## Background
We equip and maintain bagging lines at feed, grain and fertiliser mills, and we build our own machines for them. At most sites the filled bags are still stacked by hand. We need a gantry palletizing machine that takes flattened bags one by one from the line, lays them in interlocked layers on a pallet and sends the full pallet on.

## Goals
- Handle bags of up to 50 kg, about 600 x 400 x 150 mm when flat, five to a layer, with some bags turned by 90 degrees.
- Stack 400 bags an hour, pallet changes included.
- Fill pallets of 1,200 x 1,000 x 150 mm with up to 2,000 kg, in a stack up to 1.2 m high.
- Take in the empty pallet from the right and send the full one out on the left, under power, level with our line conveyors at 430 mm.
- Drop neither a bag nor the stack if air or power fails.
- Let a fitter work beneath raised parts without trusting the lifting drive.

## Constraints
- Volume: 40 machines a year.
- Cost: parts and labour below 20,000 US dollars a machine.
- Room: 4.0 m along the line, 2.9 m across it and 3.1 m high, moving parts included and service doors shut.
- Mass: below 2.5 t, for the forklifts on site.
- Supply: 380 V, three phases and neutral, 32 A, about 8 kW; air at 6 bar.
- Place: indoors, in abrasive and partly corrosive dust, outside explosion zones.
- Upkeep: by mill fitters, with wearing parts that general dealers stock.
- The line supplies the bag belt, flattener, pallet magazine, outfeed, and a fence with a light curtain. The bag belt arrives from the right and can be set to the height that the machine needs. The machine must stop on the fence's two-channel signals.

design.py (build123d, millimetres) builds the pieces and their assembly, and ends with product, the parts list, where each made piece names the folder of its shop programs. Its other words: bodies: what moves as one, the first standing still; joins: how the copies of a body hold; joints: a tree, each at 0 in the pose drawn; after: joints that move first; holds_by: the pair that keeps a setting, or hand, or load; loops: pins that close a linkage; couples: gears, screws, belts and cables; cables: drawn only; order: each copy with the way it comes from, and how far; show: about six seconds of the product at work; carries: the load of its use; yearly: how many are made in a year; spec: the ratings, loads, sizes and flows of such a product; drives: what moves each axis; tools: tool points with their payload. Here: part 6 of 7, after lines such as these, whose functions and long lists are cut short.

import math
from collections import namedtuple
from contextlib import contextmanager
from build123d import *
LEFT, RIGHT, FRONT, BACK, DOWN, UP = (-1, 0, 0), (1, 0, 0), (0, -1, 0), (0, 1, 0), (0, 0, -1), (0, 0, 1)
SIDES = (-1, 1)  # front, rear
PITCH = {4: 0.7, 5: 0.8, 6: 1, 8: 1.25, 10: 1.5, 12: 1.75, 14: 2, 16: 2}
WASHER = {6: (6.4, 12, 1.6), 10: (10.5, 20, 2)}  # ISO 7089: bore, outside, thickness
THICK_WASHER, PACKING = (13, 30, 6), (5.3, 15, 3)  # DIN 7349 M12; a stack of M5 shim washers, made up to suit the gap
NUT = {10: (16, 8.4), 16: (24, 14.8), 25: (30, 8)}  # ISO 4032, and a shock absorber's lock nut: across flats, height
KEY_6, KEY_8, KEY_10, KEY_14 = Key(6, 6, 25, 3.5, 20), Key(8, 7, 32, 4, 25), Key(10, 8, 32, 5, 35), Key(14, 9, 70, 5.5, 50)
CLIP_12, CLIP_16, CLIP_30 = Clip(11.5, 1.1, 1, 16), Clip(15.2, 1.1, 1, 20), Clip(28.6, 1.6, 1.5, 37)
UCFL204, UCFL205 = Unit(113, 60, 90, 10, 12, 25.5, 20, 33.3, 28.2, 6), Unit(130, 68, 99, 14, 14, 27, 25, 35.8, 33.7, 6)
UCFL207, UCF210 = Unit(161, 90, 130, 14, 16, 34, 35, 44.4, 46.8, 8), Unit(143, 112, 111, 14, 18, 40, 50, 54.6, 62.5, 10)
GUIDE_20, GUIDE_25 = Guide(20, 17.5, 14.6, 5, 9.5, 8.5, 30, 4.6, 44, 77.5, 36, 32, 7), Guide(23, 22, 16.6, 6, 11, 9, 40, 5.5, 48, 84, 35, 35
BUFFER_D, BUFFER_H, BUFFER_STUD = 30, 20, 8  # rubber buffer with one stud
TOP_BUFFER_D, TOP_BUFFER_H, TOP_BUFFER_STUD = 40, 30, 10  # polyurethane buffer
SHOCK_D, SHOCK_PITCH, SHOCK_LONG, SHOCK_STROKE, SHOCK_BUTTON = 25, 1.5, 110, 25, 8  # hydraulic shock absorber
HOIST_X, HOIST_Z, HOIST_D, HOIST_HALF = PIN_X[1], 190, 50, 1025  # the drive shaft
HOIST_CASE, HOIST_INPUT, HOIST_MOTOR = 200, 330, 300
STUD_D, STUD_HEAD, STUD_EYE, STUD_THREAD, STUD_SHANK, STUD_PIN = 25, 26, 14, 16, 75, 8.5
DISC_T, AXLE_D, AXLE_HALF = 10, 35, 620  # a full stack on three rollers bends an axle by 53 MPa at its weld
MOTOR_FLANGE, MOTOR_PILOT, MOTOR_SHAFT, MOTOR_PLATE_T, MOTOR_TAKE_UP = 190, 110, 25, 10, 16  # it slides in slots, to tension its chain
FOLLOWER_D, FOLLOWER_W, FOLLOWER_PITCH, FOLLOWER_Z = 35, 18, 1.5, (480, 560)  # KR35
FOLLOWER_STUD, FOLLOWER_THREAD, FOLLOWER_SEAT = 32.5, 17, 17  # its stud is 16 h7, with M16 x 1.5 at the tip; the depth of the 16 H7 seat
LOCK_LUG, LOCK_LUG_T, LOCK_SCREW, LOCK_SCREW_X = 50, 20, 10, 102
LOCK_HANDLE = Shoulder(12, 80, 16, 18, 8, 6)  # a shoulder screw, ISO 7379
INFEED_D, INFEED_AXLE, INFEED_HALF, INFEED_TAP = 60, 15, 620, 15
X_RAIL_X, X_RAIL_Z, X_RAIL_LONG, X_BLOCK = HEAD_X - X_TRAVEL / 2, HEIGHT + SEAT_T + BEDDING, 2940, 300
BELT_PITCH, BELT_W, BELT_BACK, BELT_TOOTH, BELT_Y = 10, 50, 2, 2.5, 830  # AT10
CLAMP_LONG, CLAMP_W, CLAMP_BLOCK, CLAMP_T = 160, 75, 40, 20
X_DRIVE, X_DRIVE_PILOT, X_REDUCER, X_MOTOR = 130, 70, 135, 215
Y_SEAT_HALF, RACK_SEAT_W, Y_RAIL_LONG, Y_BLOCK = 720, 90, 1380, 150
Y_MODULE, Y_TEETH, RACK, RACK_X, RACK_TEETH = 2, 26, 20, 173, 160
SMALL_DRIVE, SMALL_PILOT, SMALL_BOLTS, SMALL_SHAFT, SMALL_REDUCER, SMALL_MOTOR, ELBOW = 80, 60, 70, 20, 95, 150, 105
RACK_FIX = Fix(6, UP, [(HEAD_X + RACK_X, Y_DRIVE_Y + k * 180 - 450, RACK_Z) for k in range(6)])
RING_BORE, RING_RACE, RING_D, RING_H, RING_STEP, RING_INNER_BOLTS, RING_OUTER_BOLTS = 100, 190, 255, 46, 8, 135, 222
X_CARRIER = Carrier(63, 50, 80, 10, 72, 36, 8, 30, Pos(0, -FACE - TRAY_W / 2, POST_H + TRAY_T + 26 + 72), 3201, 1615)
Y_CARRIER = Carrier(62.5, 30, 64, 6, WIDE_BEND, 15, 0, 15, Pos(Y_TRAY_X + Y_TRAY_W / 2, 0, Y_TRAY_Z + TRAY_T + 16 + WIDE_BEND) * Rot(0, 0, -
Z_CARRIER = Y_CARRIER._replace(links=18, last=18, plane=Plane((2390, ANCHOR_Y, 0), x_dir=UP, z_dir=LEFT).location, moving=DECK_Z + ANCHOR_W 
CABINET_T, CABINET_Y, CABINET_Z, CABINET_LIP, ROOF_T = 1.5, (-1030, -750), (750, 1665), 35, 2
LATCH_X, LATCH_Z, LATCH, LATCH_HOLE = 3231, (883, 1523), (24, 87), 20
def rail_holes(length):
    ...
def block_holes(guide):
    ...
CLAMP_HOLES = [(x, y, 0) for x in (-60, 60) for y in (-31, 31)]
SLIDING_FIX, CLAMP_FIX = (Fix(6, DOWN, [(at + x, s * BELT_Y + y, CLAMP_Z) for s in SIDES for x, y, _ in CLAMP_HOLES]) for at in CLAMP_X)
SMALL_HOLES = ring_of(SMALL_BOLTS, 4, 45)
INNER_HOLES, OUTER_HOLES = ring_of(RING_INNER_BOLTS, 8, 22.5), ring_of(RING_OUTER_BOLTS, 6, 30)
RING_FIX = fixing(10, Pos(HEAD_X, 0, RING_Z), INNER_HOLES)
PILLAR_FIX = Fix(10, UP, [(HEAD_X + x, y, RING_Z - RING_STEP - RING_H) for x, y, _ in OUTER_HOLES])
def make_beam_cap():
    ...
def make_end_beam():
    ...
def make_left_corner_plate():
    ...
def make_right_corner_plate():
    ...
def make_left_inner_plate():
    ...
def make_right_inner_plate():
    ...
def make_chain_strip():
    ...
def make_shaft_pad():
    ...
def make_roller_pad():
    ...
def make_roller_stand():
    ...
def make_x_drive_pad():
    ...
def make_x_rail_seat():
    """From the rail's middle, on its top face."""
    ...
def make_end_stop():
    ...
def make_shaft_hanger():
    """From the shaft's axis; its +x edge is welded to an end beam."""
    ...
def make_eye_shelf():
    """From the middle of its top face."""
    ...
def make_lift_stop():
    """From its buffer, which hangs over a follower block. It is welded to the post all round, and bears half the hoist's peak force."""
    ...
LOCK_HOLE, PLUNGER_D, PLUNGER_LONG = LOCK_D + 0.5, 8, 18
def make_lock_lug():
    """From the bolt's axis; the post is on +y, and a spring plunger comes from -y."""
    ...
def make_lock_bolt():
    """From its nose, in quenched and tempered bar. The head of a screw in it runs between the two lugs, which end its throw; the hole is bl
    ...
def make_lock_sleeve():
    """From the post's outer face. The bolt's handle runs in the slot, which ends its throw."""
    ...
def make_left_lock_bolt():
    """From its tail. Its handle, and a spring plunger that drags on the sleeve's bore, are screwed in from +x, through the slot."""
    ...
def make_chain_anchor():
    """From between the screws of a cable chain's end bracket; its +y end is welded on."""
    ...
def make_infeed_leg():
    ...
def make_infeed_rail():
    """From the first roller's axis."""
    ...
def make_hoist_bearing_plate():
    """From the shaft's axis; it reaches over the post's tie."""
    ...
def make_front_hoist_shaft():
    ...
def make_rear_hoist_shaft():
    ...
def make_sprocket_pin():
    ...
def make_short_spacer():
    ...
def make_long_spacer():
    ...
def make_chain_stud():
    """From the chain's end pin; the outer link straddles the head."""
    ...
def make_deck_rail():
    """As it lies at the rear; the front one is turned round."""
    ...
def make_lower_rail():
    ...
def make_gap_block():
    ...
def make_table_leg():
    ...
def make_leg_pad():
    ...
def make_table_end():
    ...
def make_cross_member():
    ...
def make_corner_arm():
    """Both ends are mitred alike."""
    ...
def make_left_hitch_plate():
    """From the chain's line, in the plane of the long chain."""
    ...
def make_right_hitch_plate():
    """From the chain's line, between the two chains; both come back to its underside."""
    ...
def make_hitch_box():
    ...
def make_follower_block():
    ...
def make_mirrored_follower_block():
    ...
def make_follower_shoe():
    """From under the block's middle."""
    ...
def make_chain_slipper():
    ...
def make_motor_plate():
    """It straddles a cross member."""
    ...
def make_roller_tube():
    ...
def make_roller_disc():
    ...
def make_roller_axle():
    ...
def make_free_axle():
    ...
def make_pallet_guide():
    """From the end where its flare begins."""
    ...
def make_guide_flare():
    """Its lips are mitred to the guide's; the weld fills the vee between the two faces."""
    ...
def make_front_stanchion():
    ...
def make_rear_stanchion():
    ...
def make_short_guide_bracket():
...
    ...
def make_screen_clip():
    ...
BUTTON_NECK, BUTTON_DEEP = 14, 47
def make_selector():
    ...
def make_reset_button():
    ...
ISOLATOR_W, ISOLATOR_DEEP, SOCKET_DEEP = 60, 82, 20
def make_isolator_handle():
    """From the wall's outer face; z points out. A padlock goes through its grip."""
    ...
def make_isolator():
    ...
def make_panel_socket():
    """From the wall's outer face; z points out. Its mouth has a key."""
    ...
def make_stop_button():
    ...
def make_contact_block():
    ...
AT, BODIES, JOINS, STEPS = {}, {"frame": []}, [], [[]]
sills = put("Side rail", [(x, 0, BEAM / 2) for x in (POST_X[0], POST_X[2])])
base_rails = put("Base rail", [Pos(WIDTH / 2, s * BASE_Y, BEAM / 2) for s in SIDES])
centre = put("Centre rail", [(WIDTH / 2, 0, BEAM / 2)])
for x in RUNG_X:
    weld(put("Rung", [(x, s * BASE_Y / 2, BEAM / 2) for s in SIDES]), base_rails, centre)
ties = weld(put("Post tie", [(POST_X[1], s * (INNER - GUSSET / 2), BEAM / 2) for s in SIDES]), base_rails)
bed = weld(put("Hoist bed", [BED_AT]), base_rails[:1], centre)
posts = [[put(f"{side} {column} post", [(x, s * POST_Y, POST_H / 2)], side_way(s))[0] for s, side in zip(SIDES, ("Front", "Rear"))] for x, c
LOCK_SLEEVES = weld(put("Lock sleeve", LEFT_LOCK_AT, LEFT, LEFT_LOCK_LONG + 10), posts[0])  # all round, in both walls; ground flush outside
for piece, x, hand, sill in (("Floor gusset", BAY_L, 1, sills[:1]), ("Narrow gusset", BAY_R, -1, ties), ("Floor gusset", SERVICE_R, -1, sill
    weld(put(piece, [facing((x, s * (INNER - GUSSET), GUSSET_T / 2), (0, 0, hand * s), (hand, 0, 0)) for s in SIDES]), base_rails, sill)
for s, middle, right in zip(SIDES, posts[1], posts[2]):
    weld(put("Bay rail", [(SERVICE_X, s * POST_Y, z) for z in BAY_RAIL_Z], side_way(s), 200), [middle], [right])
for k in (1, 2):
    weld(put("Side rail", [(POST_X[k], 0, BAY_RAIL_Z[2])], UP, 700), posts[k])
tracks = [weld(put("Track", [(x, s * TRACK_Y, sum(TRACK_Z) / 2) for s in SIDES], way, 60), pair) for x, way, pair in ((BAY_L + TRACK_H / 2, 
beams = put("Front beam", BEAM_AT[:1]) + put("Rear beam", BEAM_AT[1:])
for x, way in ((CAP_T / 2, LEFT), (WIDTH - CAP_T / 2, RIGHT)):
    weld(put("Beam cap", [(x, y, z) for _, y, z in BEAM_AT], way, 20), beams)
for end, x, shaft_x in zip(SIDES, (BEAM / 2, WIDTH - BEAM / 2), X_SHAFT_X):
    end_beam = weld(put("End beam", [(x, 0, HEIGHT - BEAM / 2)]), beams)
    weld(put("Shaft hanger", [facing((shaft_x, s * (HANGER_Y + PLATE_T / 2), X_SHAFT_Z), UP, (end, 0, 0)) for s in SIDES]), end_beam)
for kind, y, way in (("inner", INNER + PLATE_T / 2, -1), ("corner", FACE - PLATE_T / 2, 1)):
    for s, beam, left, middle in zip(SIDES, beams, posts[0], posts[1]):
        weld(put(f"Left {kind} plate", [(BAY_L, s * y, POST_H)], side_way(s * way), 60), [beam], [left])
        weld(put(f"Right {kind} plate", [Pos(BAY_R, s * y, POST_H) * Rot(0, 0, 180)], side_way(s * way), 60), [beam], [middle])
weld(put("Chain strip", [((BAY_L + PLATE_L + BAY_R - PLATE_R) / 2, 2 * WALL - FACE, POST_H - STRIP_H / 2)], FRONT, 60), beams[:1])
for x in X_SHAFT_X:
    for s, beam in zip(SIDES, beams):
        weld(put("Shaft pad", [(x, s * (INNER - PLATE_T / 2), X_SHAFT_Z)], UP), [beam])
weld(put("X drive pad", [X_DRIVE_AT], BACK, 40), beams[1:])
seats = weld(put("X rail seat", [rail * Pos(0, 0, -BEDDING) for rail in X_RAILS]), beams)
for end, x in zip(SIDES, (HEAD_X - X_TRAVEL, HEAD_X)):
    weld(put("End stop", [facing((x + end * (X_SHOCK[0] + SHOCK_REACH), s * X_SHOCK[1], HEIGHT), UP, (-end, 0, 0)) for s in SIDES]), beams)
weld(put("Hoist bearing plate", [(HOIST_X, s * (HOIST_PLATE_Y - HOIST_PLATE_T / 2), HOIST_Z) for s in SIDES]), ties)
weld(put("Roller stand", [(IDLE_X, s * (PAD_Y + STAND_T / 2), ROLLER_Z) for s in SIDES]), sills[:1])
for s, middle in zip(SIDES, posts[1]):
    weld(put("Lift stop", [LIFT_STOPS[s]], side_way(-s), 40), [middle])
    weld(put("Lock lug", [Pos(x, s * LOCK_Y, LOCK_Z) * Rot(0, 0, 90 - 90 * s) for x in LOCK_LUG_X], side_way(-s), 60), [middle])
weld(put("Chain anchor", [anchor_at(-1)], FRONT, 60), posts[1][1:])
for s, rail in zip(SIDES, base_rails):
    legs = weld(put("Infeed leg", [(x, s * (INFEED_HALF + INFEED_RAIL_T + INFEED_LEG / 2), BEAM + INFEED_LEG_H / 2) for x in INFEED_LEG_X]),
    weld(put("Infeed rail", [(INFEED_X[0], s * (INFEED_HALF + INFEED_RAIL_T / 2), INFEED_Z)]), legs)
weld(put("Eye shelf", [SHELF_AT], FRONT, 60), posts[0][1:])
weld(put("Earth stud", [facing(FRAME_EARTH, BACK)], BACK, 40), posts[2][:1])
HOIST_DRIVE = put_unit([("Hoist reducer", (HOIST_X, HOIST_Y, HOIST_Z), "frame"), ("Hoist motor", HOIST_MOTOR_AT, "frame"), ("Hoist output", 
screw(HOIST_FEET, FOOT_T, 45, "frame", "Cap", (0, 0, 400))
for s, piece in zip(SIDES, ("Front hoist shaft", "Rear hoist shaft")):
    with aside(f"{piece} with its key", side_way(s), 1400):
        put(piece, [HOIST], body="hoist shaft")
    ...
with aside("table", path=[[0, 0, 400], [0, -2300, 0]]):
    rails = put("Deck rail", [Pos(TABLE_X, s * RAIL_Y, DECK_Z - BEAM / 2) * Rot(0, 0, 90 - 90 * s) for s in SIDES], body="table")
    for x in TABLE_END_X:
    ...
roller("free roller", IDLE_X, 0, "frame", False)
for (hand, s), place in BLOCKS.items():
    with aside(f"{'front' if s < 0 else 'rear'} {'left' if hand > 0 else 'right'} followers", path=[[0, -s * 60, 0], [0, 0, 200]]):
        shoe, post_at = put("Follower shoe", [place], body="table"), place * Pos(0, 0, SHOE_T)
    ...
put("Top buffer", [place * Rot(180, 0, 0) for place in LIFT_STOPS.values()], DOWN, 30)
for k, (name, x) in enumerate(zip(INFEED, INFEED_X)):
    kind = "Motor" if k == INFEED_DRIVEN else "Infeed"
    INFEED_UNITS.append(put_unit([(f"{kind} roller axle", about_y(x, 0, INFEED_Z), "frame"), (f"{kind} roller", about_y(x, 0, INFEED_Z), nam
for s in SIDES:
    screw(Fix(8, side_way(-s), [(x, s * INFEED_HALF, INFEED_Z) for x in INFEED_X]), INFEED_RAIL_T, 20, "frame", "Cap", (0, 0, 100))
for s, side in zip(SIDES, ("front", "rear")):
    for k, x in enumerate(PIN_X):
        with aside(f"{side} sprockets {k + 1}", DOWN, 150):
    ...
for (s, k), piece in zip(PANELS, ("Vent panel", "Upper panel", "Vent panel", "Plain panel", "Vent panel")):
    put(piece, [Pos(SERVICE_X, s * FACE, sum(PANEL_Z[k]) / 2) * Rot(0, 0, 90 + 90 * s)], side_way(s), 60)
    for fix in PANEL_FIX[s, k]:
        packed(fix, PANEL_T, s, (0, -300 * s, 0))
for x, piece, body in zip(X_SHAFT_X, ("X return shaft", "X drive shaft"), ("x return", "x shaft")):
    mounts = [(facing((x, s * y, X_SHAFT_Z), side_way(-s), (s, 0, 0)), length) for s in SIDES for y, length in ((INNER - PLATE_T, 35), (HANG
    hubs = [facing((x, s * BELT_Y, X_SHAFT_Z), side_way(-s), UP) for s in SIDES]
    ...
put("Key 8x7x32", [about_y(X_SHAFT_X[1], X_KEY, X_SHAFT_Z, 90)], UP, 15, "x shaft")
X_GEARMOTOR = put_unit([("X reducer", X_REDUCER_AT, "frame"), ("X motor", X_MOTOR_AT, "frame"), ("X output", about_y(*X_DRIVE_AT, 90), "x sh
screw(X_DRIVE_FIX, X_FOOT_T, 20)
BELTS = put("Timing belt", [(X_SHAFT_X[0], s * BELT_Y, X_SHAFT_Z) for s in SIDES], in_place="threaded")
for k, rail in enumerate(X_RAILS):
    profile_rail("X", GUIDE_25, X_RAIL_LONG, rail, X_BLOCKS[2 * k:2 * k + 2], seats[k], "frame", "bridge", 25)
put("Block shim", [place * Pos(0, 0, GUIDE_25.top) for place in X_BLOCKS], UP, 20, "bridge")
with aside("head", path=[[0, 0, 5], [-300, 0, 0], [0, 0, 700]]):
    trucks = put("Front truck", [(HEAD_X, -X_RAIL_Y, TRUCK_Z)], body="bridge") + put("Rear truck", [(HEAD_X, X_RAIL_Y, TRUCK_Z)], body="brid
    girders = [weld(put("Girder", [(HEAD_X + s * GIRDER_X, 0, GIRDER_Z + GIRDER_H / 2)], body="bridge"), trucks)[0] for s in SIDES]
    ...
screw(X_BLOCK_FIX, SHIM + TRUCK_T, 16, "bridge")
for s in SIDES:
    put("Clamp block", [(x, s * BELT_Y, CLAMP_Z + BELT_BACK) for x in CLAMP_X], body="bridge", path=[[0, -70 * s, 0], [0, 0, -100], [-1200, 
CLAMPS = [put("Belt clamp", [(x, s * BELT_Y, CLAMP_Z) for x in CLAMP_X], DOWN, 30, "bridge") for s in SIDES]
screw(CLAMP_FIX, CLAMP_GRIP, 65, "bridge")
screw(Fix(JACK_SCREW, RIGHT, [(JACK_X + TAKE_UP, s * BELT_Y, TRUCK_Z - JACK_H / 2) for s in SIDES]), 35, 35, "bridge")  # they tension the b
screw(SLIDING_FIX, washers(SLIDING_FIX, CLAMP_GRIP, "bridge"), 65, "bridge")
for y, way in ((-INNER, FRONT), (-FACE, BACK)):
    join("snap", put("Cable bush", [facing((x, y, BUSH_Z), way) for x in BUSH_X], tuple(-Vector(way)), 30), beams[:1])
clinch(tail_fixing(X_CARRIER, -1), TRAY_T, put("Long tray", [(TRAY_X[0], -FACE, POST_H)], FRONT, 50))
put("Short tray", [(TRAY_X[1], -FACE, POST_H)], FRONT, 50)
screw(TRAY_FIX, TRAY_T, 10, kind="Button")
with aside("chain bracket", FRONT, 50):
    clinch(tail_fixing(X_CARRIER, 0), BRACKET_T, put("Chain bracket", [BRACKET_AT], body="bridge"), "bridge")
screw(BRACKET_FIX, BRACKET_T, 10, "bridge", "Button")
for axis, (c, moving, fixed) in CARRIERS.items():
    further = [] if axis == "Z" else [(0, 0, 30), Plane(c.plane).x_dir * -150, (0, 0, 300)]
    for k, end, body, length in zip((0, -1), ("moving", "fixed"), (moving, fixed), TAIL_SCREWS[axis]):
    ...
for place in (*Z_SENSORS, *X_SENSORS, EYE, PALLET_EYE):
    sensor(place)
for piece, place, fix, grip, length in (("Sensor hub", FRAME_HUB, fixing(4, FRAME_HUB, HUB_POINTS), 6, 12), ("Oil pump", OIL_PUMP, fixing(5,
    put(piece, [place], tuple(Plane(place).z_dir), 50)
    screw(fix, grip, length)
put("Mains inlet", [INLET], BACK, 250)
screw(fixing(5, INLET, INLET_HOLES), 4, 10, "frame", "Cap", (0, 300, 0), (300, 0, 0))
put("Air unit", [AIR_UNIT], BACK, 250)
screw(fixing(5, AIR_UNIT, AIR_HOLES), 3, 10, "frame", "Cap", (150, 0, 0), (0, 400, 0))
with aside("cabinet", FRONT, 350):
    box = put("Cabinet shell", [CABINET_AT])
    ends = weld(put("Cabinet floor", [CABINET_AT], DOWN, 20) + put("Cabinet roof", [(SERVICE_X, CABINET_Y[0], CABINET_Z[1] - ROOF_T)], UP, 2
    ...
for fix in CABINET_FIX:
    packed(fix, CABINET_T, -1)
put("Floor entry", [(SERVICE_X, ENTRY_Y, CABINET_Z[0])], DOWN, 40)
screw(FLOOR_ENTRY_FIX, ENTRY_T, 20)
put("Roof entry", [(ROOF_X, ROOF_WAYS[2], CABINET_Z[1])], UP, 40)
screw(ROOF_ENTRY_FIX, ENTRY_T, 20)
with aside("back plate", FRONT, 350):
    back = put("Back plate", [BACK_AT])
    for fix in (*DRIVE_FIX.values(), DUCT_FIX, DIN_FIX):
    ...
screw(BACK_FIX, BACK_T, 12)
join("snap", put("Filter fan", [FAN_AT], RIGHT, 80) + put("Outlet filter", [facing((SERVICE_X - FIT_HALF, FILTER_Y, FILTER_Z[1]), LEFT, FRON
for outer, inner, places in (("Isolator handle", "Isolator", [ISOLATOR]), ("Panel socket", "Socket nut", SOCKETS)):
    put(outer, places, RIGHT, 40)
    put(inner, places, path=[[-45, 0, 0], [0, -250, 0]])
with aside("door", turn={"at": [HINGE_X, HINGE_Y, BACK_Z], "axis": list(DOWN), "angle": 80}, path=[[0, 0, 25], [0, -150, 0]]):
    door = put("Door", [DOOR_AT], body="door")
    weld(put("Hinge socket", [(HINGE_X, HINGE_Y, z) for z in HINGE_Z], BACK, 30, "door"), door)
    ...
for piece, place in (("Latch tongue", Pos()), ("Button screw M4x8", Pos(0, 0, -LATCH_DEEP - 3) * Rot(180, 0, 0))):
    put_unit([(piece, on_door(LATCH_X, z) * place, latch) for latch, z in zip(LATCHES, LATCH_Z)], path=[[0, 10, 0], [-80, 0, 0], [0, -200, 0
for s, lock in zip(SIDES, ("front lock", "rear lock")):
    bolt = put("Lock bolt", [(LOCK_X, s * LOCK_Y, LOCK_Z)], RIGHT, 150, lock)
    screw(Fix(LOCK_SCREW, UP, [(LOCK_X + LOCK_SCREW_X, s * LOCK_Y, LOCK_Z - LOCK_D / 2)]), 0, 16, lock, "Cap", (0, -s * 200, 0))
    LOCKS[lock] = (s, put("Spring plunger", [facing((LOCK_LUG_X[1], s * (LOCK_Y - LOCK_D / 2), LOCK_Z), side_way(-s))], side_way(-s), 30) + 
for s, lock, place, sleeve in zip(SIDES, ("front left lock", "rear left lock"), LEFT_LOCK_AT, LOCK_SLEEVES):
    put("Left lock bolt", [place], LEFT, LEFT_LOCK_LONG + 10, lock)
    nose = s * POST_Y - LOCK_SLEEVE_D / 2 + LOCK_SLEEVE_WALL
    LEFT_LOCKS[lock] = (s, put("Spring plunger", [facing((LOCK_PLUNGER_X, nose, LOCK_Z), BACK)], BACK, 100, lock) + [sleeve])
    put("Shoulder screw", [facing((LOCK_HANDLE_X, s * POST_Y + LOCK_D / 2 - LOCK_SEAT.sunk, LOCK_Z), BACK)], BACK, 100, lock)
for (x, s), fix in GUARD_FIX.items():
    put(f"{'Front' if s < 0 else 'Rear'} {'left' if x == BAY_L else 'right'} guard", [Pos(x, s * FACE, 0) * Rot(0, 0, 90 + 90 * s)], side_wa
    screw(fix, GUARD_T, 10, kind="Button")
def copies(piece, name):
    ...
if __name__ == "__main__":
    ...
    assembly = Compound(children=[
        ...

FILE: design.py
        *copies(make_beam_cap(), "Beam cap"),  # Beam cap
        *copies(make_end_beam(), "End beam"),  # End beam
        *copies(make_shaft_hanger(), "Shaft hanger"),  # Shaft hanger
        *copies(make_left_inner_plate(), "Left inner plate"),  # Left inner plate
        *copies(make_right_inner_plate(), "Right inner plate"),  # Right inner plate
        *copies(make_left_corner_plate(), "Left corner plate"),  # Left corner plate
        *copies(make_right_corner_plate(), "Right corner plate"),  # Right corner plate
        *copies(make_chain_strip(), "Chain strip"),  # Chain strip
        *copies(make_shaft_pad(), "Shaft pad"),  # Shaft pad
        *copies(make_x_drive_pad(), "X drive pad"),  # X drive pad
        *copies(make_x_rail_seat(), "X rail seat"),  # X rail seat
        *copies(make_end_stop(), "End stop"),  # End stop
        *copies(make_hoist_bearing_plate(), "Hoist bearing plate"),  # Hoist bearing plate
        *copies(make_roller_stand(), "Roller stand"),  # Roller stand
        *copies(make_eye_shelf(), "Eye shelf"),  # Eye shelf
        *copies(make_earth_stud(), "Earth stud"),  # Earth stud
        *copies(make_hoist_reducer(), "Hoist reducer"),  # Hoist reducer
        *copies(make_servo_motor(HOIST_SERVO, HOIST_MOTOR), "Hoist motor"),  # Hoist motor
        *copies(make_hoist_output(), "Hoist output"),  # Hoist output
        *copies(make_front_hoist_shaft(), "Front hoist shaft"),  # Front hoist shaft
        *copies(make_key(KEY_14), "Key 14x9x70"),  # Key 14x9x70
        *copies(make_bearing_housing(UCF210), "UCF210 housing"),  # UCF210 housing
        *copies(make_bearing_ring(UCF210), "UCF210 ring"),  # UCF210 ring
        *copies(make_drive_sprocket(), "Drive sprocket"),  # Drive sprocket
        *copies(make_rear_hoist_shaft(), "Rear hoist shaft"),  # Rear hoist shaft
        *copies(make_deck_rail(), "Deck rail"),  # Deck rail
        *copies(make_table_end(), "Table end"),  # Table end
        *copies(make_cross_member(), "Cross member"),  # Cross member
        *copies(make_motor_plate(), "Motor plate"),  # Motor plate
        *copies(make_roller_pad(), "Roller pad"),  # Roller pad
        *copies(make_gap_block(), "Gap block"),  # Gap block
        *copies(make_lower_rail(), "Lower rail"),  # Lower rail
        *copies(make_table_leg(), "Table leg"),  # Table leg
        *copies(make_leg_pad(), "Leg pad"),  # Leg pad
        *copies(make_corner_arm(), "Corner arm"),  # Corner arm
        *copies(make_left_hitch_plate(), "Left hitch plate"),  # Left hitch plate
        *copies(make_right_hitch_plate(), "Right hitch plate"),  # Right hitch plate
        *copies(make_hitch_box(), "Hitch box"),  # Hitch box
        *copies(make_follower_block(), "Follower block"),  # Follower block
        *copies(make_mirrored_follower_block(), "Mirrored follower block"),  # Mirrored follower block
        *copies(make_follower_shoe(), "Follower shoe"),  # Follower shoe
        *copies(make_washer(*THICK_WASHER), "Thick washer"),  # Thick washer
        *copies(make_chain_slipper(), "Chain slipper"),  # Chain slipper
        *copies(make_front_stanchion(), "Front stanchion"),  # Front stanchion
        *copies(make_rear_stanchion(), "Rear stanchion"),  # Rear stanchion
        *copies(make_buffer(BUFFER_D, BUFFER_H, BUFFER_STUD), "Buffer"),  # Buffer
        *copies(make_cable_cleat(), "Cable cleat"),  # Cable cleat
        *copies(make_cam_follower(), "Cam follower"),  # Cam follower
        *copies(make_roller_gearmotor(), "Roller gearmotor"),  # Roller gearmotor
        *copies(make_roller_motor_shaft(), "Roller motor shaft"),  # Roller motor shaft
        *copies(make_key(KEY_8), "Key 8x7x32"),  # Key 8x7x32
        *copies(make_motor_sprocket(), "Motor sprocket"),  # Motor sprocket
        *copies(make_roller_axle(), "Roller axle"),  # Roller axle
        *copies(make_roller_tube(), "Roller tube"),  # Roller tube
        *copies(make_roller_disc(), "Roller disc"),  # Roller disc
        *copies(make_roller_sprocket(), "Roller sprocket"),  # Roller sprocket
        *copies(make_key(KEY_10), "Key 10x8x32"),  # Key 10x8x32
        *copies(make_bearing_housing(UCFL207), "UCFL207 housing"),  # UCFL207 housing
        *copies(make_bearing_ring(UCFL207), "UCFL207 ring"),  # UCFL207 ring
        *copies(make_nut(10), "Nut M10"),  # Nut M10
        *copies(make_bearing_housing(UCFL205), "UCFL205 housing"),  # UCFL205 housing
        *copies(make_bearing_ring(UCFL205), "UCFL205 ring"),  # UCFL205 ring
        *copies(make_roller_loop(), "Roller loop"),  # Roller loop
        *copies(make_motor_loop(), "Motor loop"),  # Motor loop
        *copies(make_pallet_guide(), "Pallet guide"),  # Pallet guide
        *copies(make_guide_flare(), "Guide flare"),  # Guide flare
        *copies(make_short_guide_bracket(), "Short guide bracket"),  # Short guide bracket
        *copies(make_washer(*WASHER[10]), "Washer M10"),  # Washer M10
        *copies(make_long_guide_bracket(), "Long guide bracket"),  # Long guide bracket
        *copies(make_free_axle(), "Free axle"),  # Free axle
        *copies(make_lift_stop(), "Lift stop"),  # Lift stop
        *copies(make_lock_lug(), "Lock lug"),  # Lock lug
        *copies(make_lock_bolt(), "Lock bolt"),  # Lock bolt
        *copies(make_lock_sleeve(), "Lock sleeve"),  # Lock sleeve
        *copies(make_left_lock_bolt(), "Left lock bolt"),  # Left lock bolt
        *copies(make_shoulder_screw(), "Shoulder screw"),  # Shoulder screw
        *copies(make_spring_plunger(), "Spring plunger"),  # Spring plunger
        *copies(make_buffer(TOP_BUFFER_D, TOP_BUFFER_H, TOP_BUFFER_STUD), "Top buffer"),  # Top buffer
        *copies(make_chain_anchor(), "Chain anchor"),  # Chain anchor
        *copies(make_infeed_leg(), "Infeed leg"),  # Infeed leg
        *copies(make_infeed_rail(), "Infeed rail"),  # Infeed rail
        *copies(make_infeed_axle(), "Infeed roller axle"),  # Infeed roller axle
        *copies(make_infeed_roller(), "Infeed roller"),  # Infeed roller
        *copies(make_infeed_axle(), "Motor roller axle"),  # Motor roller axle
        *copies(make_infeed_roller(), "Motor roller"),  # Motor roller
        *copies(make_short_spacer(), "Short spacer"),  # Short spacer
        *copies(make_idler_sprocket(), "Idler sprocket"),  # Idler sprocket
        *copies(make_idler_race(), "Idler race"),  # Idler race
        *copies(make_long_spacer(), "Long spacer"),  # Long spacer
        *copies(make_sprocket_pin(), "Sprocket pin"),  # Sprocket pin
        *copies(make_circlip(CLIP_30), "Circlip 30"),  # Circlip 30
        *copies(make_chain_stud(), "Chain stud"),  # Chain stud
        *copies(make_nut(16), "Nut M16"),  # Nut M16
        *copies(make_long_lift_chain(), "Long lift chain"),  # Long lift chain
        *copies(make_short_lift_chain(), "Short lift chain"),  # Short lift chain
        *copies(make_vent_panel(), "Vent panel"),  # Vent panel
        *copies(make_upper_panel(), "Upper panel"),  # Upper panel
        *copies(make_plain_panel(), "Plain panel"),  # Plain panel
        *copies(make_pulley(), "Pulley"),  # Pulley
        *copies(make_x_return_shaft(), "X return shaft"),  # X return shaft
        *copies(make_spring_pin(), "Spring pin"),  # Spring pin
        *copies(make_x_drive_shaft(), "X drive shaft"),  # X drive shaft
        *copies(make_shaft_sleeve(), "Shaft sleeve"),  # Shaft sleeve
        *copies(make_x_drive_stub(), "X drive stub"),  # X drive stub
        *copies(make_x_reducer(), "X reducer"),  # X reducer
        *copies(make_servo_motor(X_DRIVE, X_MOTOR), "X motor"),  # X motor
        *copies(make_x_output(), "X output"),  # X output
        *copies(make_timing_belt(), "Timing belt"),  # Timing belt
        *copies(make_profile_rail(GUIDE_25, X_RAIL_LONG), "X rail"),  # X rail
        *copies(make_rail_block(GUIDE_25), "X rail block"),  # X rail block
        *copies(make_bedding(X_RAIL_LONG, GUIDE_25.w, GUIDE_25.screw, rail_holes(X_RAIL_LONG)), "X rail bedding"),  # X rail bedding
        *copies(make_block_shim(), "Block shim"),  # Block shim
        *copies(make_front_truck(), "Front truck"),  # Front truck
        *copies(make_rear_truck(), "Rear truck"),  # Rear truck
        *copies(make_girder(), "Girder"),  # Girder
        *copies(make_y_rail_seat(), "Y rail seat"),  # Y rail seat
        *copies(make_rack_seat(), "Rack seat"),  # Rack seat
        *copies(make_y_stop(), "Y stop"),  # Y stop
        *copies(make_shock_lug(), "Shock lug"),  # Shock lug
        *copies(make_shock_absorber(), "Shock absorber"),  # Shock absorber
        *copies(make_shock_plunger(), "Shock plunger"),  # Shock plunger
        *copies(make_nut(SHOCK_D), "Lock nut M25"),  # Lock nut M25
        *copies(make_y_tray(), "Y tray"),  # Y tray
        *copies(make_clinch_nut(), "Clinch nut"),  # Clinch nut
        *copies(make_x_flag(), "X flag"),  # X flag
        *copies(make_jack_lug(), "Jack lug"),  # Jack lug
        *copies(make_y_flag(), "Y flag"),  # Y flag
        *copies(make_rack(), "Rack"),  # Rack

        *copies(make_bedding(RACK, RACK_TEETH * math.pi * Y_MODULE, RACK_FIX.d, RACK_HOLES), "Rack bedding"),  # Rack bedding
        *copies(make_profile_rail(GUIDE_20, Y_RAIL_LONG), "Y rail"),  # Y rail
        *copies(make_rail_block(GUIDE_20), "Y rail block"),  # Y rail block
        *copies(make_bedding(Y_RAIL_LONG, GUIDE_20.w, GUIDE_20.screw, rail_holes(Y_RAIL_LONG)), "Y rail bedding"),  # Y rail bedding
        *copies(make_slide_plate(), "Slide plate"),  # Slide plate
        *copies(make_r_reducer(), "R reducer"),  # R reducer
        *copies(make_servo_motor(SMALL_DRIVE, SMALL_MOTOR, 1), "R motor"),  # R motor
        *copies(make_small_output(), "R output"),  # R output
        *copies(make_key(KEY_6), "Key 6x6x25"),  # Key 6x6x25
        *copies(make_r_pinion(), "R pinion"),  # R pinion
        *copies(make_end_washer(), "End washer"),  # End washer
        *copies(make_slewing_inner_ring(), "Slewing inner ring"),  # Slewing inner ring
        *copies(make_slewing_outer_ring(), "Slewing outer ring"),  # Slewing outer ring
        *copies(make_sensor(), "Proximity switch"),  # Proximity switch
        *copies(make_sensor_hub(), "Sensor hub"),  # Sensor hub
        *copies(make_y_drive_foot(), "Y drive foot"),  # Y drive foot
        *copies(make_y_drive_plate(), "Y drive plate"),  # Y drive plate
        *copies(make_y_reducer(), "Y reducer"),  # Y reducer
        *copies(make_servo_motor(SMALL_DRIVE, SMALL_MOTOR, 1), "Y motor"),  # Y motor
        *copies(make_small_output(), "Y output"),  # Y output
        *copies(make_y_pinion(), "Y pinion"),  # Y pinion
        *copies(make_chain_driver(), "Chain driver"),  # Chain driver
        *copies(make_holder_shell(), "Holder shell"),  # Holder shell
        *copies(make_crown_plate(), "Crown plate"),  # Crown plate
        *copies(make_pillar(), "Pillar"),  # Pillar
        *copies(make_r_flag(), "R flag"),  # R flag
        *copies(make_end_wall(), "End wall"),  # End wall
        *copies(make_pivot_pad(), "Pivot pad"),  # Pivot pad
        *copies(make_pivot_stud(), "Pivot stud"),  # Pivot stud
        *copies(make_hinge_plate(), "Hinge plate"),  # Hinge plate
        *copies(make_air_valve(), "Air valve"),  # Air valve
        *copies(make_gate_shaft(), "Gate shaft"),  # Gate shaft
        *copies(make_tube_plug(), "Tube plug"),  # Tube plug
        *copies(make_gate_rib(), "Gate rib"),  # Gate rib
        *copies(make_gate_leaf(), "Gate leaf"),  # Gate leaf
        *copies(make_gate_arm(), "Gate arm"),  # Gate arm
        *copies(make_gate_stub(), "Gate stub"),  # Gate stub
        *copies(make_union_rotor(), "Union rotor"),  # Union rotor
        *copies(make_union_stator(), "Union stator"),  # Union stator
        *copies(make_bearing_housing(UCFL204), "UCFL204 housing"),  # UCFL204 housing
        *copies(make_bearing_ring(UCFL204), "UCFL204 ring"),  # UCFL204 ring
        *copies(make_cylinder_barrel(), "Cylinder barrel"),  # Cylinder barrel
        *copies(make_cylinder_rod(), "Cylinder rod"),  # Cylinder rod
        *copies(make_gate_lever(), "Gate lever"),  # Gate lever
        *copies(make_fork_pin(), "Fork pin"),  # Fork pin
        *copies(make_circlip(CLIP_16), "Circlip 16"),  # Circlip 16
        *copies(make_circlip(CLIP_12), "Circlip 12"),  # Circlip 12
        *copies(make_clamp_block(), "Clamp block"),  # Clamp block
        *copies(make_belt_clamp(), "Belt clamp"),  # Belt clamp
        *copies(make_washer(*WASHER[6]), "Washer M6"),  # Washer M6
        *copies(make_cable_bush(), "Cable bush"),  # Cable bush
        *copies(make_long_tray(), "Long tray"),  # Long tray
        *copies(make_short_tray(), "Short tray"),  # Short tray
        *copies(make_chain_bracket(), "Chain bracket"),  # Chain bracket
        *copies(make_carrier_end(X_CARRIER, False), "X chain moving end"),  # X chain moving end
        *copies(make_carrier_end(X_CARRIER, True), "X chain fixed end"),  # X chain fixed end
        *copies(make_carrier_link(X_CARRIER), "X chain link"),  # X chain link
        *copies(make_pin_caps(), "Pin caps"),  # Pin caps
        *copies(make_carrier_end(Y_CARRIER, False), "Y chain moving end"),  # Y chain moving end
        *copies(make_carrier_end(Y_CARRIER, True), "Y chain fixed end"),  # Y chain fixed end
        *copies(make_carrier_link(Y_CARRIER), "Y chain link"),  # Y chain link
        *copies(make_carrier_end(Z_CARRIER, False), "Z chain moving end"),  # Z chain moving end
        *copies(make_carrier_end(Z_CARRIER, True), "Z chain fixed end"),  # Z chain fixed end
        *copies(make_carrier_link(Z_CARRIER), "Z chain link"),  # Z chain link
        *copies(make_sensor(), "Photo-eye"),  # Photo-eye
        *copies(make_oil_pump(), "Oil pump"),  # Oil pump
        *copies(make_mains_inlet(), "Mains inlet"),  # Mains inlet
        *copies(make_air_unit(), "Air unit"),  # Air unit
        *copies(make_cabinet_shell(), "Cabinet shell"),  # Cabinet shell
        *copies(make_cabinet_floor(), "Cabinet floor"),  # Cabinet floor
        *copies(make_cabinet_roof(), "Cabinet roof"),  # Cabinet roof
        *copies(make_cabinet_sill(), "Cabinet sill"),  # Cabinet sill
        *copies(make_collar_rail(), "Collar rail"),  # Collar rail
        *copies(make_collar_stile(), "Collar stile"),  # Collar stile
        *copies(make_washer(*PACKING), "Packing"),  # Packing
        *copies(make_standoff(), "Standoff"),  # Standoff
        *copies(make_hinge_pin(), "Hinge pin"),  # Hinge pin
        *copies(make_floor_entry(), "Floor entry"),  # Floor entry
        *copies(make_roof_entry(), "Roof entry"),  # Roof entry
        *copies(make_back_plate(), "Back plate"),  # Back plate
        *copies(make_wire_duct(), "Wire duct"),  # Wire duct
        *copies(make_din_rail(), "DIN rail"),  # DIN rail
        *copies(make_drive_unit("Hoist drive"), "Hoist drive"),  # Hoist drive
        *copies(make_drive_unit("X drive"), "X drive"),  # X drive
        *copies(make_drive_unit("Roller inverter"), "Roller inverter"),  # Roller inverter
        *copies(make_drive_unit("R drive"), "R drive"),  # R drive
        *copies(make_drive_unit("Y drive"), "Y drive"),  # Y drive
        *copies(make_drive_unit("Braking resistor"), "Braking resistor"),  # Braking resistor
        *copies(make_isolator(), "Isolator"),  # Isolator
        *copies(make_isolator_handle(), "Isolator handle"),  # Isolator handle
        *copies(make_panel_socket(), "Panel socket"),  # Panel socket
        *copies(make_latch_nut(), "Socket nut"),  # Socket nut
        *copies(make_din_module("Breaker"), "Breaker"),  # Breaker
        *copies(make_din_module("Contactor"), "Contactor"),  # Contactor
        *copies(make_din_module("Terminal row"), "Terminal row"),  # Terminal row
        *copies(make_din_module("Control breaker"), "Control breaker"),  # Control breaker
        *copies(make_din_module("PLC"), "PLC"),  # PLC
        *copies(make_din_module("Safety relay"), "Safety relay"),  # Safety relay
        *copies(make_din_module("Power supply"), "Power supply"),  # Power supply
        *copies(make_filter(True), "Filter fan"),  # Filter fan
        *copies(make_filter(False), "Outlet filter"),  # Outlet filter
        *copies(make_door(), "Door"),  # Door
        *copies(make_door_rib(), "Door rib"),  # Door rib
        *copies(make_door_gasket(), "Door gasket"),  # Door gasket
        *copies(make_hinge_socket(), "Hinge socket"),  # Hinge socket
        *copies(make_door_plate(), "Door plate"),  # Door plate
        *copies(make_touchscreen(), "Touchscreen"),  # Touchscreen
        *copies(make_screen_frame(), "Screen frame"),  # Screen frame
        *copies(make_screen_glass(), "Screen glass"),  # Screen glass
        *copies(make_screen_clip(), "Screen clip"),  # Screen clip
        *copies(make_selector(), "Selector"),  # Selector
        *copies(make_reset_button(), "Reset button"),  # Reset button
        *copies(make_stop_button(), "Stop button"),  # Stop button
        *copies(make_contact_block(), "Contact block"),  # Contact block
        *copies(make_latch_housing(), "Latch housing"),  # Latch housing
        *copies(make_latch_spindle(), "Latch spindle"),  # Latch spindle
        *copies(make_latch_nut(), "Latch nut"),  # Latch nut
        *copies(make_latch_tongue(), "Latch tongue"),  # Latch tongue
        *copies(make_front_left_guard(), "Front left guard"),  # Front left guard
        *copies(make_rear_left_guard(), "Rear left guard"),  # Rear left guard
        *copies(make_front_right_guard(), "Front right guard"),  # Front right guard
        *copies(make_rear_right_guard(), "Rear right guard"),  # Rear right guard
        *copies(make_cap_screw(16, 45), "Cap screw M16x45"),  # Cap screw M16x45
        *copies(make_cap_screw(14, 35), "Cap screw M14x35"),  # Cap screw M14x35
        *copies(make_set_screw(10, 8), "Set screw M10x8"),  # Set screw M10x8
        *copies(make_set_screw(10, 12), "Set screw M10x12"),  # Set screw M10x12
        *copies(make_cap_screw(4, 25), "Cap screw M4x25"),  # Cap screw M4x25
        *copies(make_cap_screw(4, 20), "Cap screw M4x20"),  # Cap screw M4x20
        *copies(make_set_screw(6, 12), "Set screw M6x12"),  # Set screw M6x12
        *copies(make_cap_screw(10, 35), "Cap screw M10x35"),  # Cap screw M10x35
        *copies(make_set_screw(8, 6), "Set screw M8x6"),  # Set screw M8x6
        *copies(make_cap_screw(10, 25), "Cap screw M10x25"),  # Cap screw M10x25
        *copies(make_cap_screw(10, 16), "Cap screw M10x16"),  # Cap screw M10x16
        *copies(make_cap_screw(12, 35), "Cap screw M12x35"),  # Cap screw M12x35
        *copies(make_cap_screw(8, 20), "Cap screw M8x20"),  # Cap screw M8x20
        *copies(make_button_screw(5, 12), "Button screw M5x12"),  # Button screw M5x12
        *copies(make_cap_screw(14, 30), "Cap screw M14x30"),  # Cap screw M14x30
        *copies(make_set_screw(6, 5), "Set screw M6x5"),  # Set screw M6x5
        *copies(make_cap_screw(6, 25), "Cap screw M6x25"),  # Cap screw M6x25
        *copies(make_cap_screw(5, 20), "Cap screw M5x20"),  # Cap screw M5x20
        *copies(make_cap_screw(6, 20), "Cap screw M6x20"),  # Cap screw M6x20
        *copies(make_button_screw(6, 16), "Button screw M6x16"),  # Button screw M6x16
        *copies(make_cap_screw(4, 12), "Cap screw M4x12"),  # Cap screw M4x12
        *copies(make_cap_screw(5, 16), "Cap screw M5x16"),  # Cap screw M5x16
        *copies(make_cap_screw(5, 12), "Cap screw M5x12"),  # Cap screw M5x12
        *copies(make_cap_screw(4, 35), "Cap screw M4x35"),  # Cap screw M4x35
        *copies(make_cap_screw(10, 180), "Cap screw M10x180"),  # Cap screw M10x180
        *copies(make_cap_screw(5, 10), "Cap screw M5x10"),  # Cap screw M5x10
        *copies(make_cap_screw(6, 16), "Cap screw M6x16"),  # Cap screw M6x16
        *copies(make_cap_screw(6, 65), "Cap screw M6x65"),  # Cap screw M6x65
        *copies(make_cap_screw(8, 35), "Cap screw M8x35"),  # Cap screw M8x35
        *copies(make_button_screw(5, 10), "Button screw M5x10"),  # Button screw M5x10
        *copies(make_button_screw(6, 10), "Button screw M6x10"),  # Button screw M6x10
        *copies(make_button_screw(5, 20), "Button screw M5x20"),  # Button screw M5x20
        *copies(make_button_screw(5, 8), "Button screw M5x8"),  # Button screw M5x8
        *copies(make_cap_screw(8, 12), "Cap screw M8x12"),  # Cap screw M8x12
        *copies(make_cap_screw(4, 10), "Cap screw M4x10"),  # Cap screw M4x10
        *copies(make_button_screw(4, 8), "Button screw M4x8"),  # Button screw M4x8
    ])

WHITE, YELLOW, RED = "#e6e7ea paint", "#e0a62a paint", "#5c1a20 paint"
S235, S355, DC01, C45, STAINLESS = "mild steel S235", "structural steel S355", "steel DC01", "steel C45", "stainless steel 304"


def made(material, finish, *names):
    return {name: {"folder": name.lower().replace(" ", "_"), "material": material, "finish": finish} for name in names}


def bought(name, material, finish, grams, *threads):
    return {"bought": name, "material": material, "finish": finish, "grams": grams, **({"threads": [t for row in threads for t in row]} if threads else {})}


def thread(d, points, way, depth, male=False, pitch=None):
    return [{"male": male, "d": d, "pitch": pitch or PITCH[d], "from": list(p), "to": list(Vector(p) + Vector(way) * depth)} for p in points]


def bearing_unit(code, name, unit, housing, ring):
    return {f"{code} housing": bought(name, "cast iron", "#2b2f33 paint", housing),
            f"{code} ring": bought(name, "bearing steel 100Cr6", "bright steel", ring, thread(unit.grub, [(0, unit.rim / 2, grub_z(unit))], FRONT, (unit.rim - unit.bore) / 2))}


HOIST_UNIT = "brake servo motor 4 kW 380 V 1500 rpm 25.5 N m, brake 40 N m, absolute encoder, on a helical-bevel reducer size 77, 78:1, 1550 N m, hollow shaft 50"
X_UNIT = "brake servo motor 1.5 kW 380 V 2000 rpm 7.2 N m, brake 10 N m, 130 flange, absolute encoder, on a planetary reducer 10:1, hollow shaft 25"
Y_UNIT = "brake servo motor 0.75 kW 220 V 3000 rpm 2.4 N m, brake 3.2 N m, 80 flange, absolute encoder, on a planetary reducer 10:1"
R_UNIT = "brake servo motor 0.75 kW 220 V 3000 rpm 2.4 N m, brake 3.2 N m, 80 flange, absolute encoder, on a right-angle planetary reducer 10:1"
SHOCK_UNIT = "self-compensating hydraulic shock absorber M25 x 1.5, stroke 25, 136 J"  # driven into them at full speed, X gives each of two 80 J, and Y one 70 J
ROLLER_UNIT = "flange brake gear motor 0.75 kW 380 V, 37:1, 38 rpm, 175 N m"
INFEED_UNIT = "conveyor roller 60 x 2, 1240 between frames, on sealed ball bearings, axle tapped M8"
MOTOR_ROLLER_UNIT = "motor roller 60 x 1240, 24 V 40 W, geared, with built-in controller, 0.15 m/s, 5 N m, axle tapped M8"
CYLINDER_UNIT = "double-acting air cylinder ISO 15552, 50 x 100, cushioned, with rear eye, rod fork, two flow controls, a pilot-operated check valve with hand vent at the rod end, and two reed switches"
RING_UNIT = "sealed four-point slewing bearing 100 x 255 x 54, outer gear module 3, 90 teeth"
UNION_UNIT = "rotary union for air, one passage of 8, 10 bar, with a slip ring of six circuits 24 V 2 A, on ball bearings"
IDLER_UNIT = "idler sprocket 16B-1, 13 teeth, on a sealed needle bearing, bore 30"
RAIL_25, RAIL_20 = f"profile rail and carriage 25, standard, {X_RAIL_LONG} long, 26.5 kN", f"profile rail and carriage 20, standard, {Y_RAIL_LONG} long, 17.8 kN"
CARRIER_X, CARRIER_Y = "cable drag chain 44 x 60, pitch 63, R72", "cable drag chain 24 x 52, pitch 62.5, R100"
SCREEN_UNIT, LATCH_UNIT, AIR = "touchscreen 7 inch 24 V 8 W", "quarter-turn cabinet latch for a key, with a long plate and a sprung detent", "air filter and regulator G3/8, 10 bar, with a lockable valve, a plug, a soft-start dump valve 24 V and a pressure switch"
HINGE_UNIT, NYLON = "weld-on lift-off hinge 12 x 60", "PA6-GF30"
SMALL_THREADS, END_THREAD = thread(6, SMALL_HOLES, UP, SMALL_TAP), thread(6, [(0, 0, 0.5 - SMALL_END)], UP, 17.5)
AXLE_THREADS = [thread(8, [(0, 0, s * INFEED_HALF)], (0, 0, -s), INFEED_TAP) for s in SIDES]
BUTTON_THREAD = thread(22, [(0, 0, 0)], DOWN, BUTTON_NECK, True, 1.5)

PIECES = {
    **made(S235, WHITE, *[f"{side} {column} post" for side in ("Front", "Rear") for column in ("left", "middle", "right")], "Front beam", "Rear beam", "Beam cap", "End beam", "Side rail",
           "Bay rail", "Post tie", "Base rail", "Centre rail", "Rung", "Floor gusset", "Narrow gusset", "Left corner plate", "Right corner plate", "Left inner plate", "Right inner plate", "Chain strip", "Track", "Shaft pad", "Shaft hanger",
           "X drive pad", "X rail seat", "End stop", "Lift stop", "Eye shelf", "Hoist bearing plate", "Hoist bed", "Roller stand", "Deck rail", "Lower rail", "Gap block", "Table leg", "Leg pad", "Table end",
           "Cross member", "Corner arm", "Left hitch plate", "Right hitch plate", "Follower block", "Mirrored follower block", "Follower shoe", "Motor plate", "Roller pad", "Lock lug", "Chain anchor", "Infeed leg", "Infeed rail"),
    **made(S355, WHITE, "Hitch box"),
    **made("acetal (POM)", "white plastic", "Chain slipper"),
    **made(S235, YELLOW, "Pallet guide", "Guide flare", "Front stanchion", "Rear stanchion", "Short guide bracket", "Long guide bracket", "Chain bracket"),
    **made(DC01, YELLOW, "Front left guard", "Rear left guard", "Front right guard", "Rear right guard", "Upper panel", "Vent panel", "Plain panel", "Long tray", "Short tray", "Door plate"),
    **made(DC01, WHITE, "Cabinet shell", "Cabinet floor", "Cabinet roof", "Cabinet sill", "Door"),
    **made(S235, WHITE, "Standoff", "Collar rail", "Collar stile", "Door rib"),
    **made("galvanised steel DX51D", "zinc steel", "Back plate"),
    **made(S235, RED, "Front truck", "Rear truck", "Girder", "Y rail seat", "Rack seat", "Y stop", "Shock lug", "Jack lug", "Y tray", "X flag", "Y flag", "R flag", "Slide plate", "Y drive plate", "Y drive foot", "Chain driver",
           "Holder shell", "Crown plate", "Pillar", "End wall", "Pivot pad", "Hinge plate"),
    **made(S355, RED, "Pivot stud"),
    **made(STAINLESS, "stainless steel", "Gate shaft", "Gate rib", "Gate leaf", "Gate arm", "Gate stub", "Gate lever", "Block shim"),
    **made(S235, "#34363a paint", "Roller tube", "Roller disc"),
    **made(S355, "#34363a paint", "Roller axle", "Free axle"),
    **made(C45, "bright steel", "Front hoist shaft", "Rear hoist shaft", "X drive shaft", "X drive stub"),
    **made(C45, "#1d1e21 paint", "X return shaft"),
    **made(C45, "blackened steel", "Shaft sleeve", "Y pinion", "R pinion", "Fork pin"),
    **made("alloy steel 42CrMo4", "blackened steel", "Sprocket pin", "Chain stud", "Lock bolt"),
    **made(S235, "blackened steel", "Short spacer", "Long spacer", "End washer"),
    **made("aluminium 6061-T6", "aluminium", "Clamp block"),
    **made(S235, WHITE, "Lock sleeve"),
    **made(C45, "blackened steel", "Left lock bolt"),
    **{name: {"bought": {"Cap": "ISO4762", "Button": "ISO7380", "Set": "ISO4026"}[name.split()[0]] + " " + name.split()[-1]} for name in AT if " screw M" in name},
    **{f"Nut M{d}": {"bought": f"ISO4032 M{d}"} for d in (10, 16)},
    "Lock nut M25": bought("lock nut M25 x 1.5", "steel", "blackened steel", 20, thread(SHOCK_D, [(0, 0, 0)], UP, NUT[SHOCK_D][1], False, SHOCK_PITCH)),
    "Shock absorber": bought(SHOCK_UNIT, "steel", "blackened steel", 260, thread(SHOCK_D, [(0, 0, 0)], DOWN, SHOCK_LONG, True, SHOCK_PITCH)),
    "Shock plunger": bought(SHOCK_UNIT, "chromed steel C45", "chrome", 40),
    **{f"{name} bedding": bought("steel-filled epoxy casting resin for levelling", "resin", "dark grey plastic", grams) for name, grams in (("X rail", 280), ("Y rail", 115), ("Rack", 85))},
    **{f"Washer M{d}": {"bought": f"ISO7089 M{d}"} for d in WASHER},
    "Clinch nut": {"bought": "CLINCH M5"},
    **{f"Key {k.w}x{k.h}x{k.length}": bought(f"round-ended key {k.w} x {k.h} x {k.length} to DIN 6885", C45, "steel", round(k.w * k.h * k.length / 135)) for k in (KEY_6, KEY_8, KEY_10, KEY_14)},
    "Circlip 12": bought("circlip for a 12 shaft, to DIN 471", "spring steel", "blackened steel", 1),
    "Circlip 16": bought("circlip for a 16 shaft, to DIN 471", "spring steel", "blackened steel", 1),
    "Circlip 30": bought("circlip for a 30 shaft, to DIN 471", "spring steel", "blackened steel", 4),
    "Spring pin": bought("spring pin ISO 8752 8 x 50", "spring steel", "blackened steel", 12),

    "Buffer": bought("rubber buffer 30 x 20 M8, one stud", "rubber NR", "black rubber", 35, thread(BUFFER_STUD, [(0, 0, 0)], DOWN, BUFFER_SCREW, True)),
    "Top buffer": bought("polyurethane buffer 40 x 30 M10, one stud, 90 Shore A, 25 kN", "TPU", "#c9a227 plastic", 75, thread(TOP_BUFFER_STUD, [(0, 0, 0)], DOWN, BUFFER_SCREW, True)),
    "Thick washer": bought("thick washer DIN 7349 M12, 13 x 30 x 6", "steel", "zinc steel", 27),
    "Spring plunger": bought("spring plunger M8 x 18, socket, 30 to 60 N", "steel", "blackened steel", 6, thread(PLUNGER_D, [(0, 0, 1)], UP, PLUNGER_LONG, True)),
    "Shoulder screw": bought("shoulder screw 12 x 80, M10, ISO 7379, 12.9", "alloy steel 12.9", "blackened steel", 94, thread(LOCK_SCREW, [(0, 0, 0)], DOWN, LOCK_HANDLE.thread, True)),
    "Infeed roller": bought(INFEED_UNIT, "steel", "zinc steel", 3700),
    "Infeed roller axle": bought(INFEED_UNIT, "steel", "bright steel", 1750, *AXLE_THREADS),
    "Motor roller": bought(MOTOR_ROLLER_UNIT, "steel", "zinc steel", 4200),
    "Motor roller axle": bought(MOTOR_ROLLER_UNIT, "steel", "bright steel", 1750, *AXLE_THREADS),
    **bearing_unit("UCFL204", "two-bolt flange ball bearing unit UCFL204, bore 20", UCFL204, 388, 72),
    **bearing_unit("UCFL205", "two-bolt flange ball bearing unit UCFL205, bore 25", UCFL205, 535, 86),
    **bearing_unit("UCFL207", "two-bolt flange ball bearing unit UCFL207, bore 35", UCFL207, 980, 220),
    **bearing_unit("UCF210", "four-bolt flange ball bearing unit UCF210, bore 50", UCF210, 2100, 351),
    "X rail": bought(RAIL_25, "bearing steel", "ground steel", 9250),
    "X rail block": bought(RAIL_25, "bearing steel", "ground steel", 510, thread(GUIDE_25.screw, block_holes(GUIDE_25), DOWN, GUIDE_25.deep)),
    "Y rail": bought(RAIL_20, "bearing steel", "ground steel", 2920),
    "Y rail block": bought(RAIL_20, "bearing steel", "ground steel", 300, thread(GUIDE_20.screw, block_holes(GUIDE_20), DOWN, GUIDE_20.deep)),
    "Drive sprocket": bought("double sprocket 16B-1, 13 teeth, hardened, bore 50, keyway 14", C45, "blackened steel", 2400, thread(10, [(0, LIFT_HUB / 2, 0)], FRONT, (LIFT_HUB - HOIST_D) / 2)),
    "Idler sprocket": bought(IDLER_UNIT, C45, "blackened steel", 1650),
    "Idler race": bought(IDLER_UNIT, "bearing steel 100Cr6", "bright steel", 160),
    "Roller sprocket": bought("double sprocket 10A-1, 17 teeth, bore 35, keyway 10", C45, "steel", 950, thread(6, [(0, DECK_HUB / 2, 0)], FRONT, (DECK_HUB - AXLE_D) / 2)),
    "Motor sprocket": bought("sprocket 10A-1, 17 teeth, bore 25, keyway 8", C45, "steel", 900, thread(6, [(0, DECK_HUB / 2, 0)], FRONT, (DECK_HUB - MOTOR_SHAFT) / 2)),
    "Long lift chain": bought("roller chain 16B-1, simplex, 255 pitches, 72 kN", "steel", "blackened steel", 17500),
    "Short lift chain": bought("roller chain 16B-1, simplex, 173 pitches, 72 kN", "steel", "blackened steel", 11900),
    "Roller loop": bought("roller chain 10A-1, simplex, 58 pitches", "steel", "blackened steel", 930),
    "Motor loop": bought("roller chain 10A-1, simplex, 46 pitches", "steel", "blackened steel", 740),
    "Cam follower": bought("stud-type needle cam follower KR35, 35 x 18, M16 x 1.5", "bearing steel 100Cr6", "bright steel", 170, thread(STUD_THREAD, [(0, 0, FOLLOWER_THREAD - FOLLOWER_STUD)], DOWN, FOLLOWER_THREAD, True, FOLLOWER_PITCH)),
    "Pulley": bought("timing pulley AT10, 36 teeth, for a 50 belt, bore 25, cross-drilled", "aluminium", "#1d1e21 paint", 1600),
    "Timing belt": bought("open-ended timing belt 50 AT10, 6480 long, steel cords", "TPU", "#dcdcd8 plastic", 1900),
    "Belt clamp": bought("clamp plate for a 50 AT10 belt", "aluminium", "aluminium", 650, thread(CLAMP_FIX.d, [(x, y, BELT_BACK) for x, y, _ in CLAMP_HOLES], DOWN, CLAMP_T + BELT_BACK)),
    "Rack": bought("gear rack module 2, 20 x 20 x 1005, hardened, tapped from the back", C45, "blackened steel", 2800, thread(RACK_FIX.d, [Vector(p) - Vector(RACK_AT) for p in RACK_FIX.points], UP, 12)),
    "Slewing inner ring": bought(RING_UNIT, "alloy steel 42CrMo4", "blackened steel", 7300, thread(RING_FIX.d, INNER_HOLES, DOWN, RING_TAP)),
    "Slewing outer ring": bought(RING_UNIT, "alloy steel 42CrMo4", "blackened steel", 9300, thread(PILLAR_FIX.d, [(x, y, -RING_STEP - RING_H) for x, y, _ in OUTER_HOLES], UP, RING_TAP)),
    "Hoist reducer": bought(HOIST_UNIT, "cast iron", "#4a5563 paint", 58000),
    "Hoist motor": bought(HOIST_UNIT, "aluminium", "black paint", 27000),
    "Hoist output": bought(HOIST_UNIT, "steel", "bright steel", 4200),
    "X reducer": bought(X_UNIT, "aluminium", "aluminium", 6500),
    "X motor": bought(X_UNIT, "aluminium", "black paint", 9200),
    "X output": bought(X_UNIT, "steel", "bright steel", 620),
    "Y reducer": bought(Y_UNIT, "aluminium", "aluminium", 2100, SMALL_THREADS),
    "Y motor": bought(Y_UNIT, "aluminium", "black paint", 3200),
    "Y output": bought(Y_UNIT, "steel", "bright steel", 250, END_THREAD),
    "R reducer": bought(R_UNIT, "aluminium", "aluminium", 4200, SMALL_THREADS),
    "R motor": bought(R_UNIT, "aluminium", "black paint", 3200),
    "R output": bought(R_UNIT, "steel", "bright steel", 250, END_THREAD),
    "Roller gearmotor": bought(ROLLER_UNIT, "aluminium", "#5b6470 paint", 21000),
    "Roller motor shaft": bought(ROLLER_UNIT, "steel", "bright steel", 560),
    "Cylinder barrel": bought(CYLINDER_UNIT, "aluminium", "anodised aluminium", 1500),
    "Cylinder rod": bought(CYLINDER_UNIT, "chromed steel C45", "chrome", 800),
    "Air valve": bought("pneumatic solenoid valve 5/2, G1/4, 24 V DC 3 W, one coil, spring return, with push-in fittings", "aluminium", "aluminium", 240),
    "Union rotor": bought(UNION_UNIT, "aluminium", "aluminium", 700),
    "Union stator": bought(UNION_UNIT, "aluminium", "anodised aluminium", 650),
    "Air unit": bought(AIR, "aluminium", "#2c3040 paint", 650),
    "Oil pump": bought("automatic lubrication pump 24 V 20 W for oil or fluid grease, with a 2 litre tank", "PC", "#c9b98a plastic", 2600),
    **{f"X chain {part}": bought(CARRIER_X, NYLON, "black plastic", 85) for part in ("link", "moving end", "fixed end")},
    "Pin caps": bought(CARRIER_X, "PA6", "#d9d48a plastic", 2),
    **{f"{axis} chain {part}": bought(CARRIER_Y, NYLON, "black plastic", 32) for axis in "YZ" for part in ("link", "moving end", "fixed end")},
    "Cable bush": bought("snap bush for a hole of 16, bore 13, walls to 5", "PA6", "black plastic", 1),
    "Tube plug": bought("ribbed tube end plug for a round tube 32 x 3", "polyethylene", "black plastic", 4),
    "Cable cleat": bought("cable cleat for a 10 mm cable", "PA6", "black plastic", 18),
    "Proximity switch": bought("inductive proximity switch 24 V, PNP, 8 mm", "PBT-GF30", "#d9892b plastic", 45),
    "Photo-eye": bought("photoelectric sensor with background suppression 24 V, PNP, 2 m", "PBT-GF30", "black plastic", 45),
    "Sensor hub": bought("fieldbus input and output box 24 V, 6 x M12, with bus in and out", "PBT-GF30", "grey plastic", 220),
    "Mains inlet": bought("wall inlet IEC 60309, 3P+N+E, 380 V 32 A", "PA6", "#b02a22 plastic", 420),
    "Floor entry": bought("cable entry strip with grommets and cord grips, 9 cables", "PA6", "black plastic", 340),
    "Roof entry": bought("cable entry strip with grommets and cord grips, 5 cables", "PA6", "black plastic", 65),
    "Hoist drive": bought("servo drive 380 V 4.4 kW, 17 A, 42 A peak, safe torque off, brake output", "PC-ABS V0", "#2a2c30 plastic", 4800),
    "X drive": bought("servo drive 380 V 1.5 kW, 5.4 A, 14 A peak, safe torque off, brake output", "PC-ABS V0", "#2a2c30 plastic", 2200),
    "Y drive": bought("servo drive 220 V 0.75 kW, 5.5 A, 17 A peak, safe torque off, brake output", "PC-ABS V0", "#2a2c30 plastic", 1200),
    "R drive": bought("servo drive 220 V 0.75 kW, 5.5 A, 17 A peak, safe torque off, brake output", "PC-ABS V0", "#2a2c30 plastic", 1200),
    "Roller inverter": bought("inverter 380 V 0.75 kW, 2.5 A, brake output", "PC-ABS V0", "#50555c plastic", 1100),
    "Braking resistor": bought("braking resistor 40 ohm 1000 W with a thermal switch", "aluminium", "aluminium", 1100),
    "Isolator": bought("main switch 380 V 40 A, 4-pole, for a panel hole of 22", "PA6 V0", "#c9cbcc plastic", 240, thread(22, [(0, 0, -CABINET_T)], DOWN, BUTTON_NECK, False, 1.5)),
    "Isolator handle": bought("lockable rotary handle for a panel hole of 22", "PA6", "#a82028 plastic", 60, BUTTON_THREAD),
    "Panel socket": bought("keyed panel socket M23, 12 poles, 24 V", "brass", "nickel", 45, thread(LATCH_HOLE, [(0, 0, 0)], DOWN, SOCKET_DEEP, True, 1)),
    "Packing": bought("shim washers 5.3 x 15, stacked to 3", "steel", "zinc steel", 4),
    "Door gasket": bought("self-adhesive closed-cell EPDM foam strip 12 x 5", "foam", "black rubber", 25),
    "Reset button": bought("panel push button 22 mm, flush, momentary", "PA6", "black plastic", 20, BUTTON_THREAD),
    "Breaker": bought("circuit breaker 3-pole C32 380 V", "PA6 V0", "white plastic", 350),
    "Control breaker": bought("circuit breaker 2-pole C6 220 V", "PA6 V0", "white plastic", 220),
    "Filter fan": bought("snap-in filter fan 24 V 5 W, 60 m3/h, with a finger guard, for a cut-out of 125", "PC-ABS V0", "#c9cbcc plastic", 480),
    "Outlet filter": bought("snap-in outlet filter for a cut-out of 125", "PC-ABS V0", "#c9cbcc plastic", 150),
    "Contactor": bought("contactor 3-pole 32 A, coil 24 V, mirror contacts", "PA6 V0", "#50555c plastic", 450),
    "Terminal row": bought("row of fused distribution terminals 380 V 32 A, with earth terminals", "PA6 V0", "grey plastic", 250),
    "PLC": bought("PLC 24 V 12 W, 32 in, 24 out, four-axis bus master", "PC-ABS V0", "#3b4752 plastic", 550),
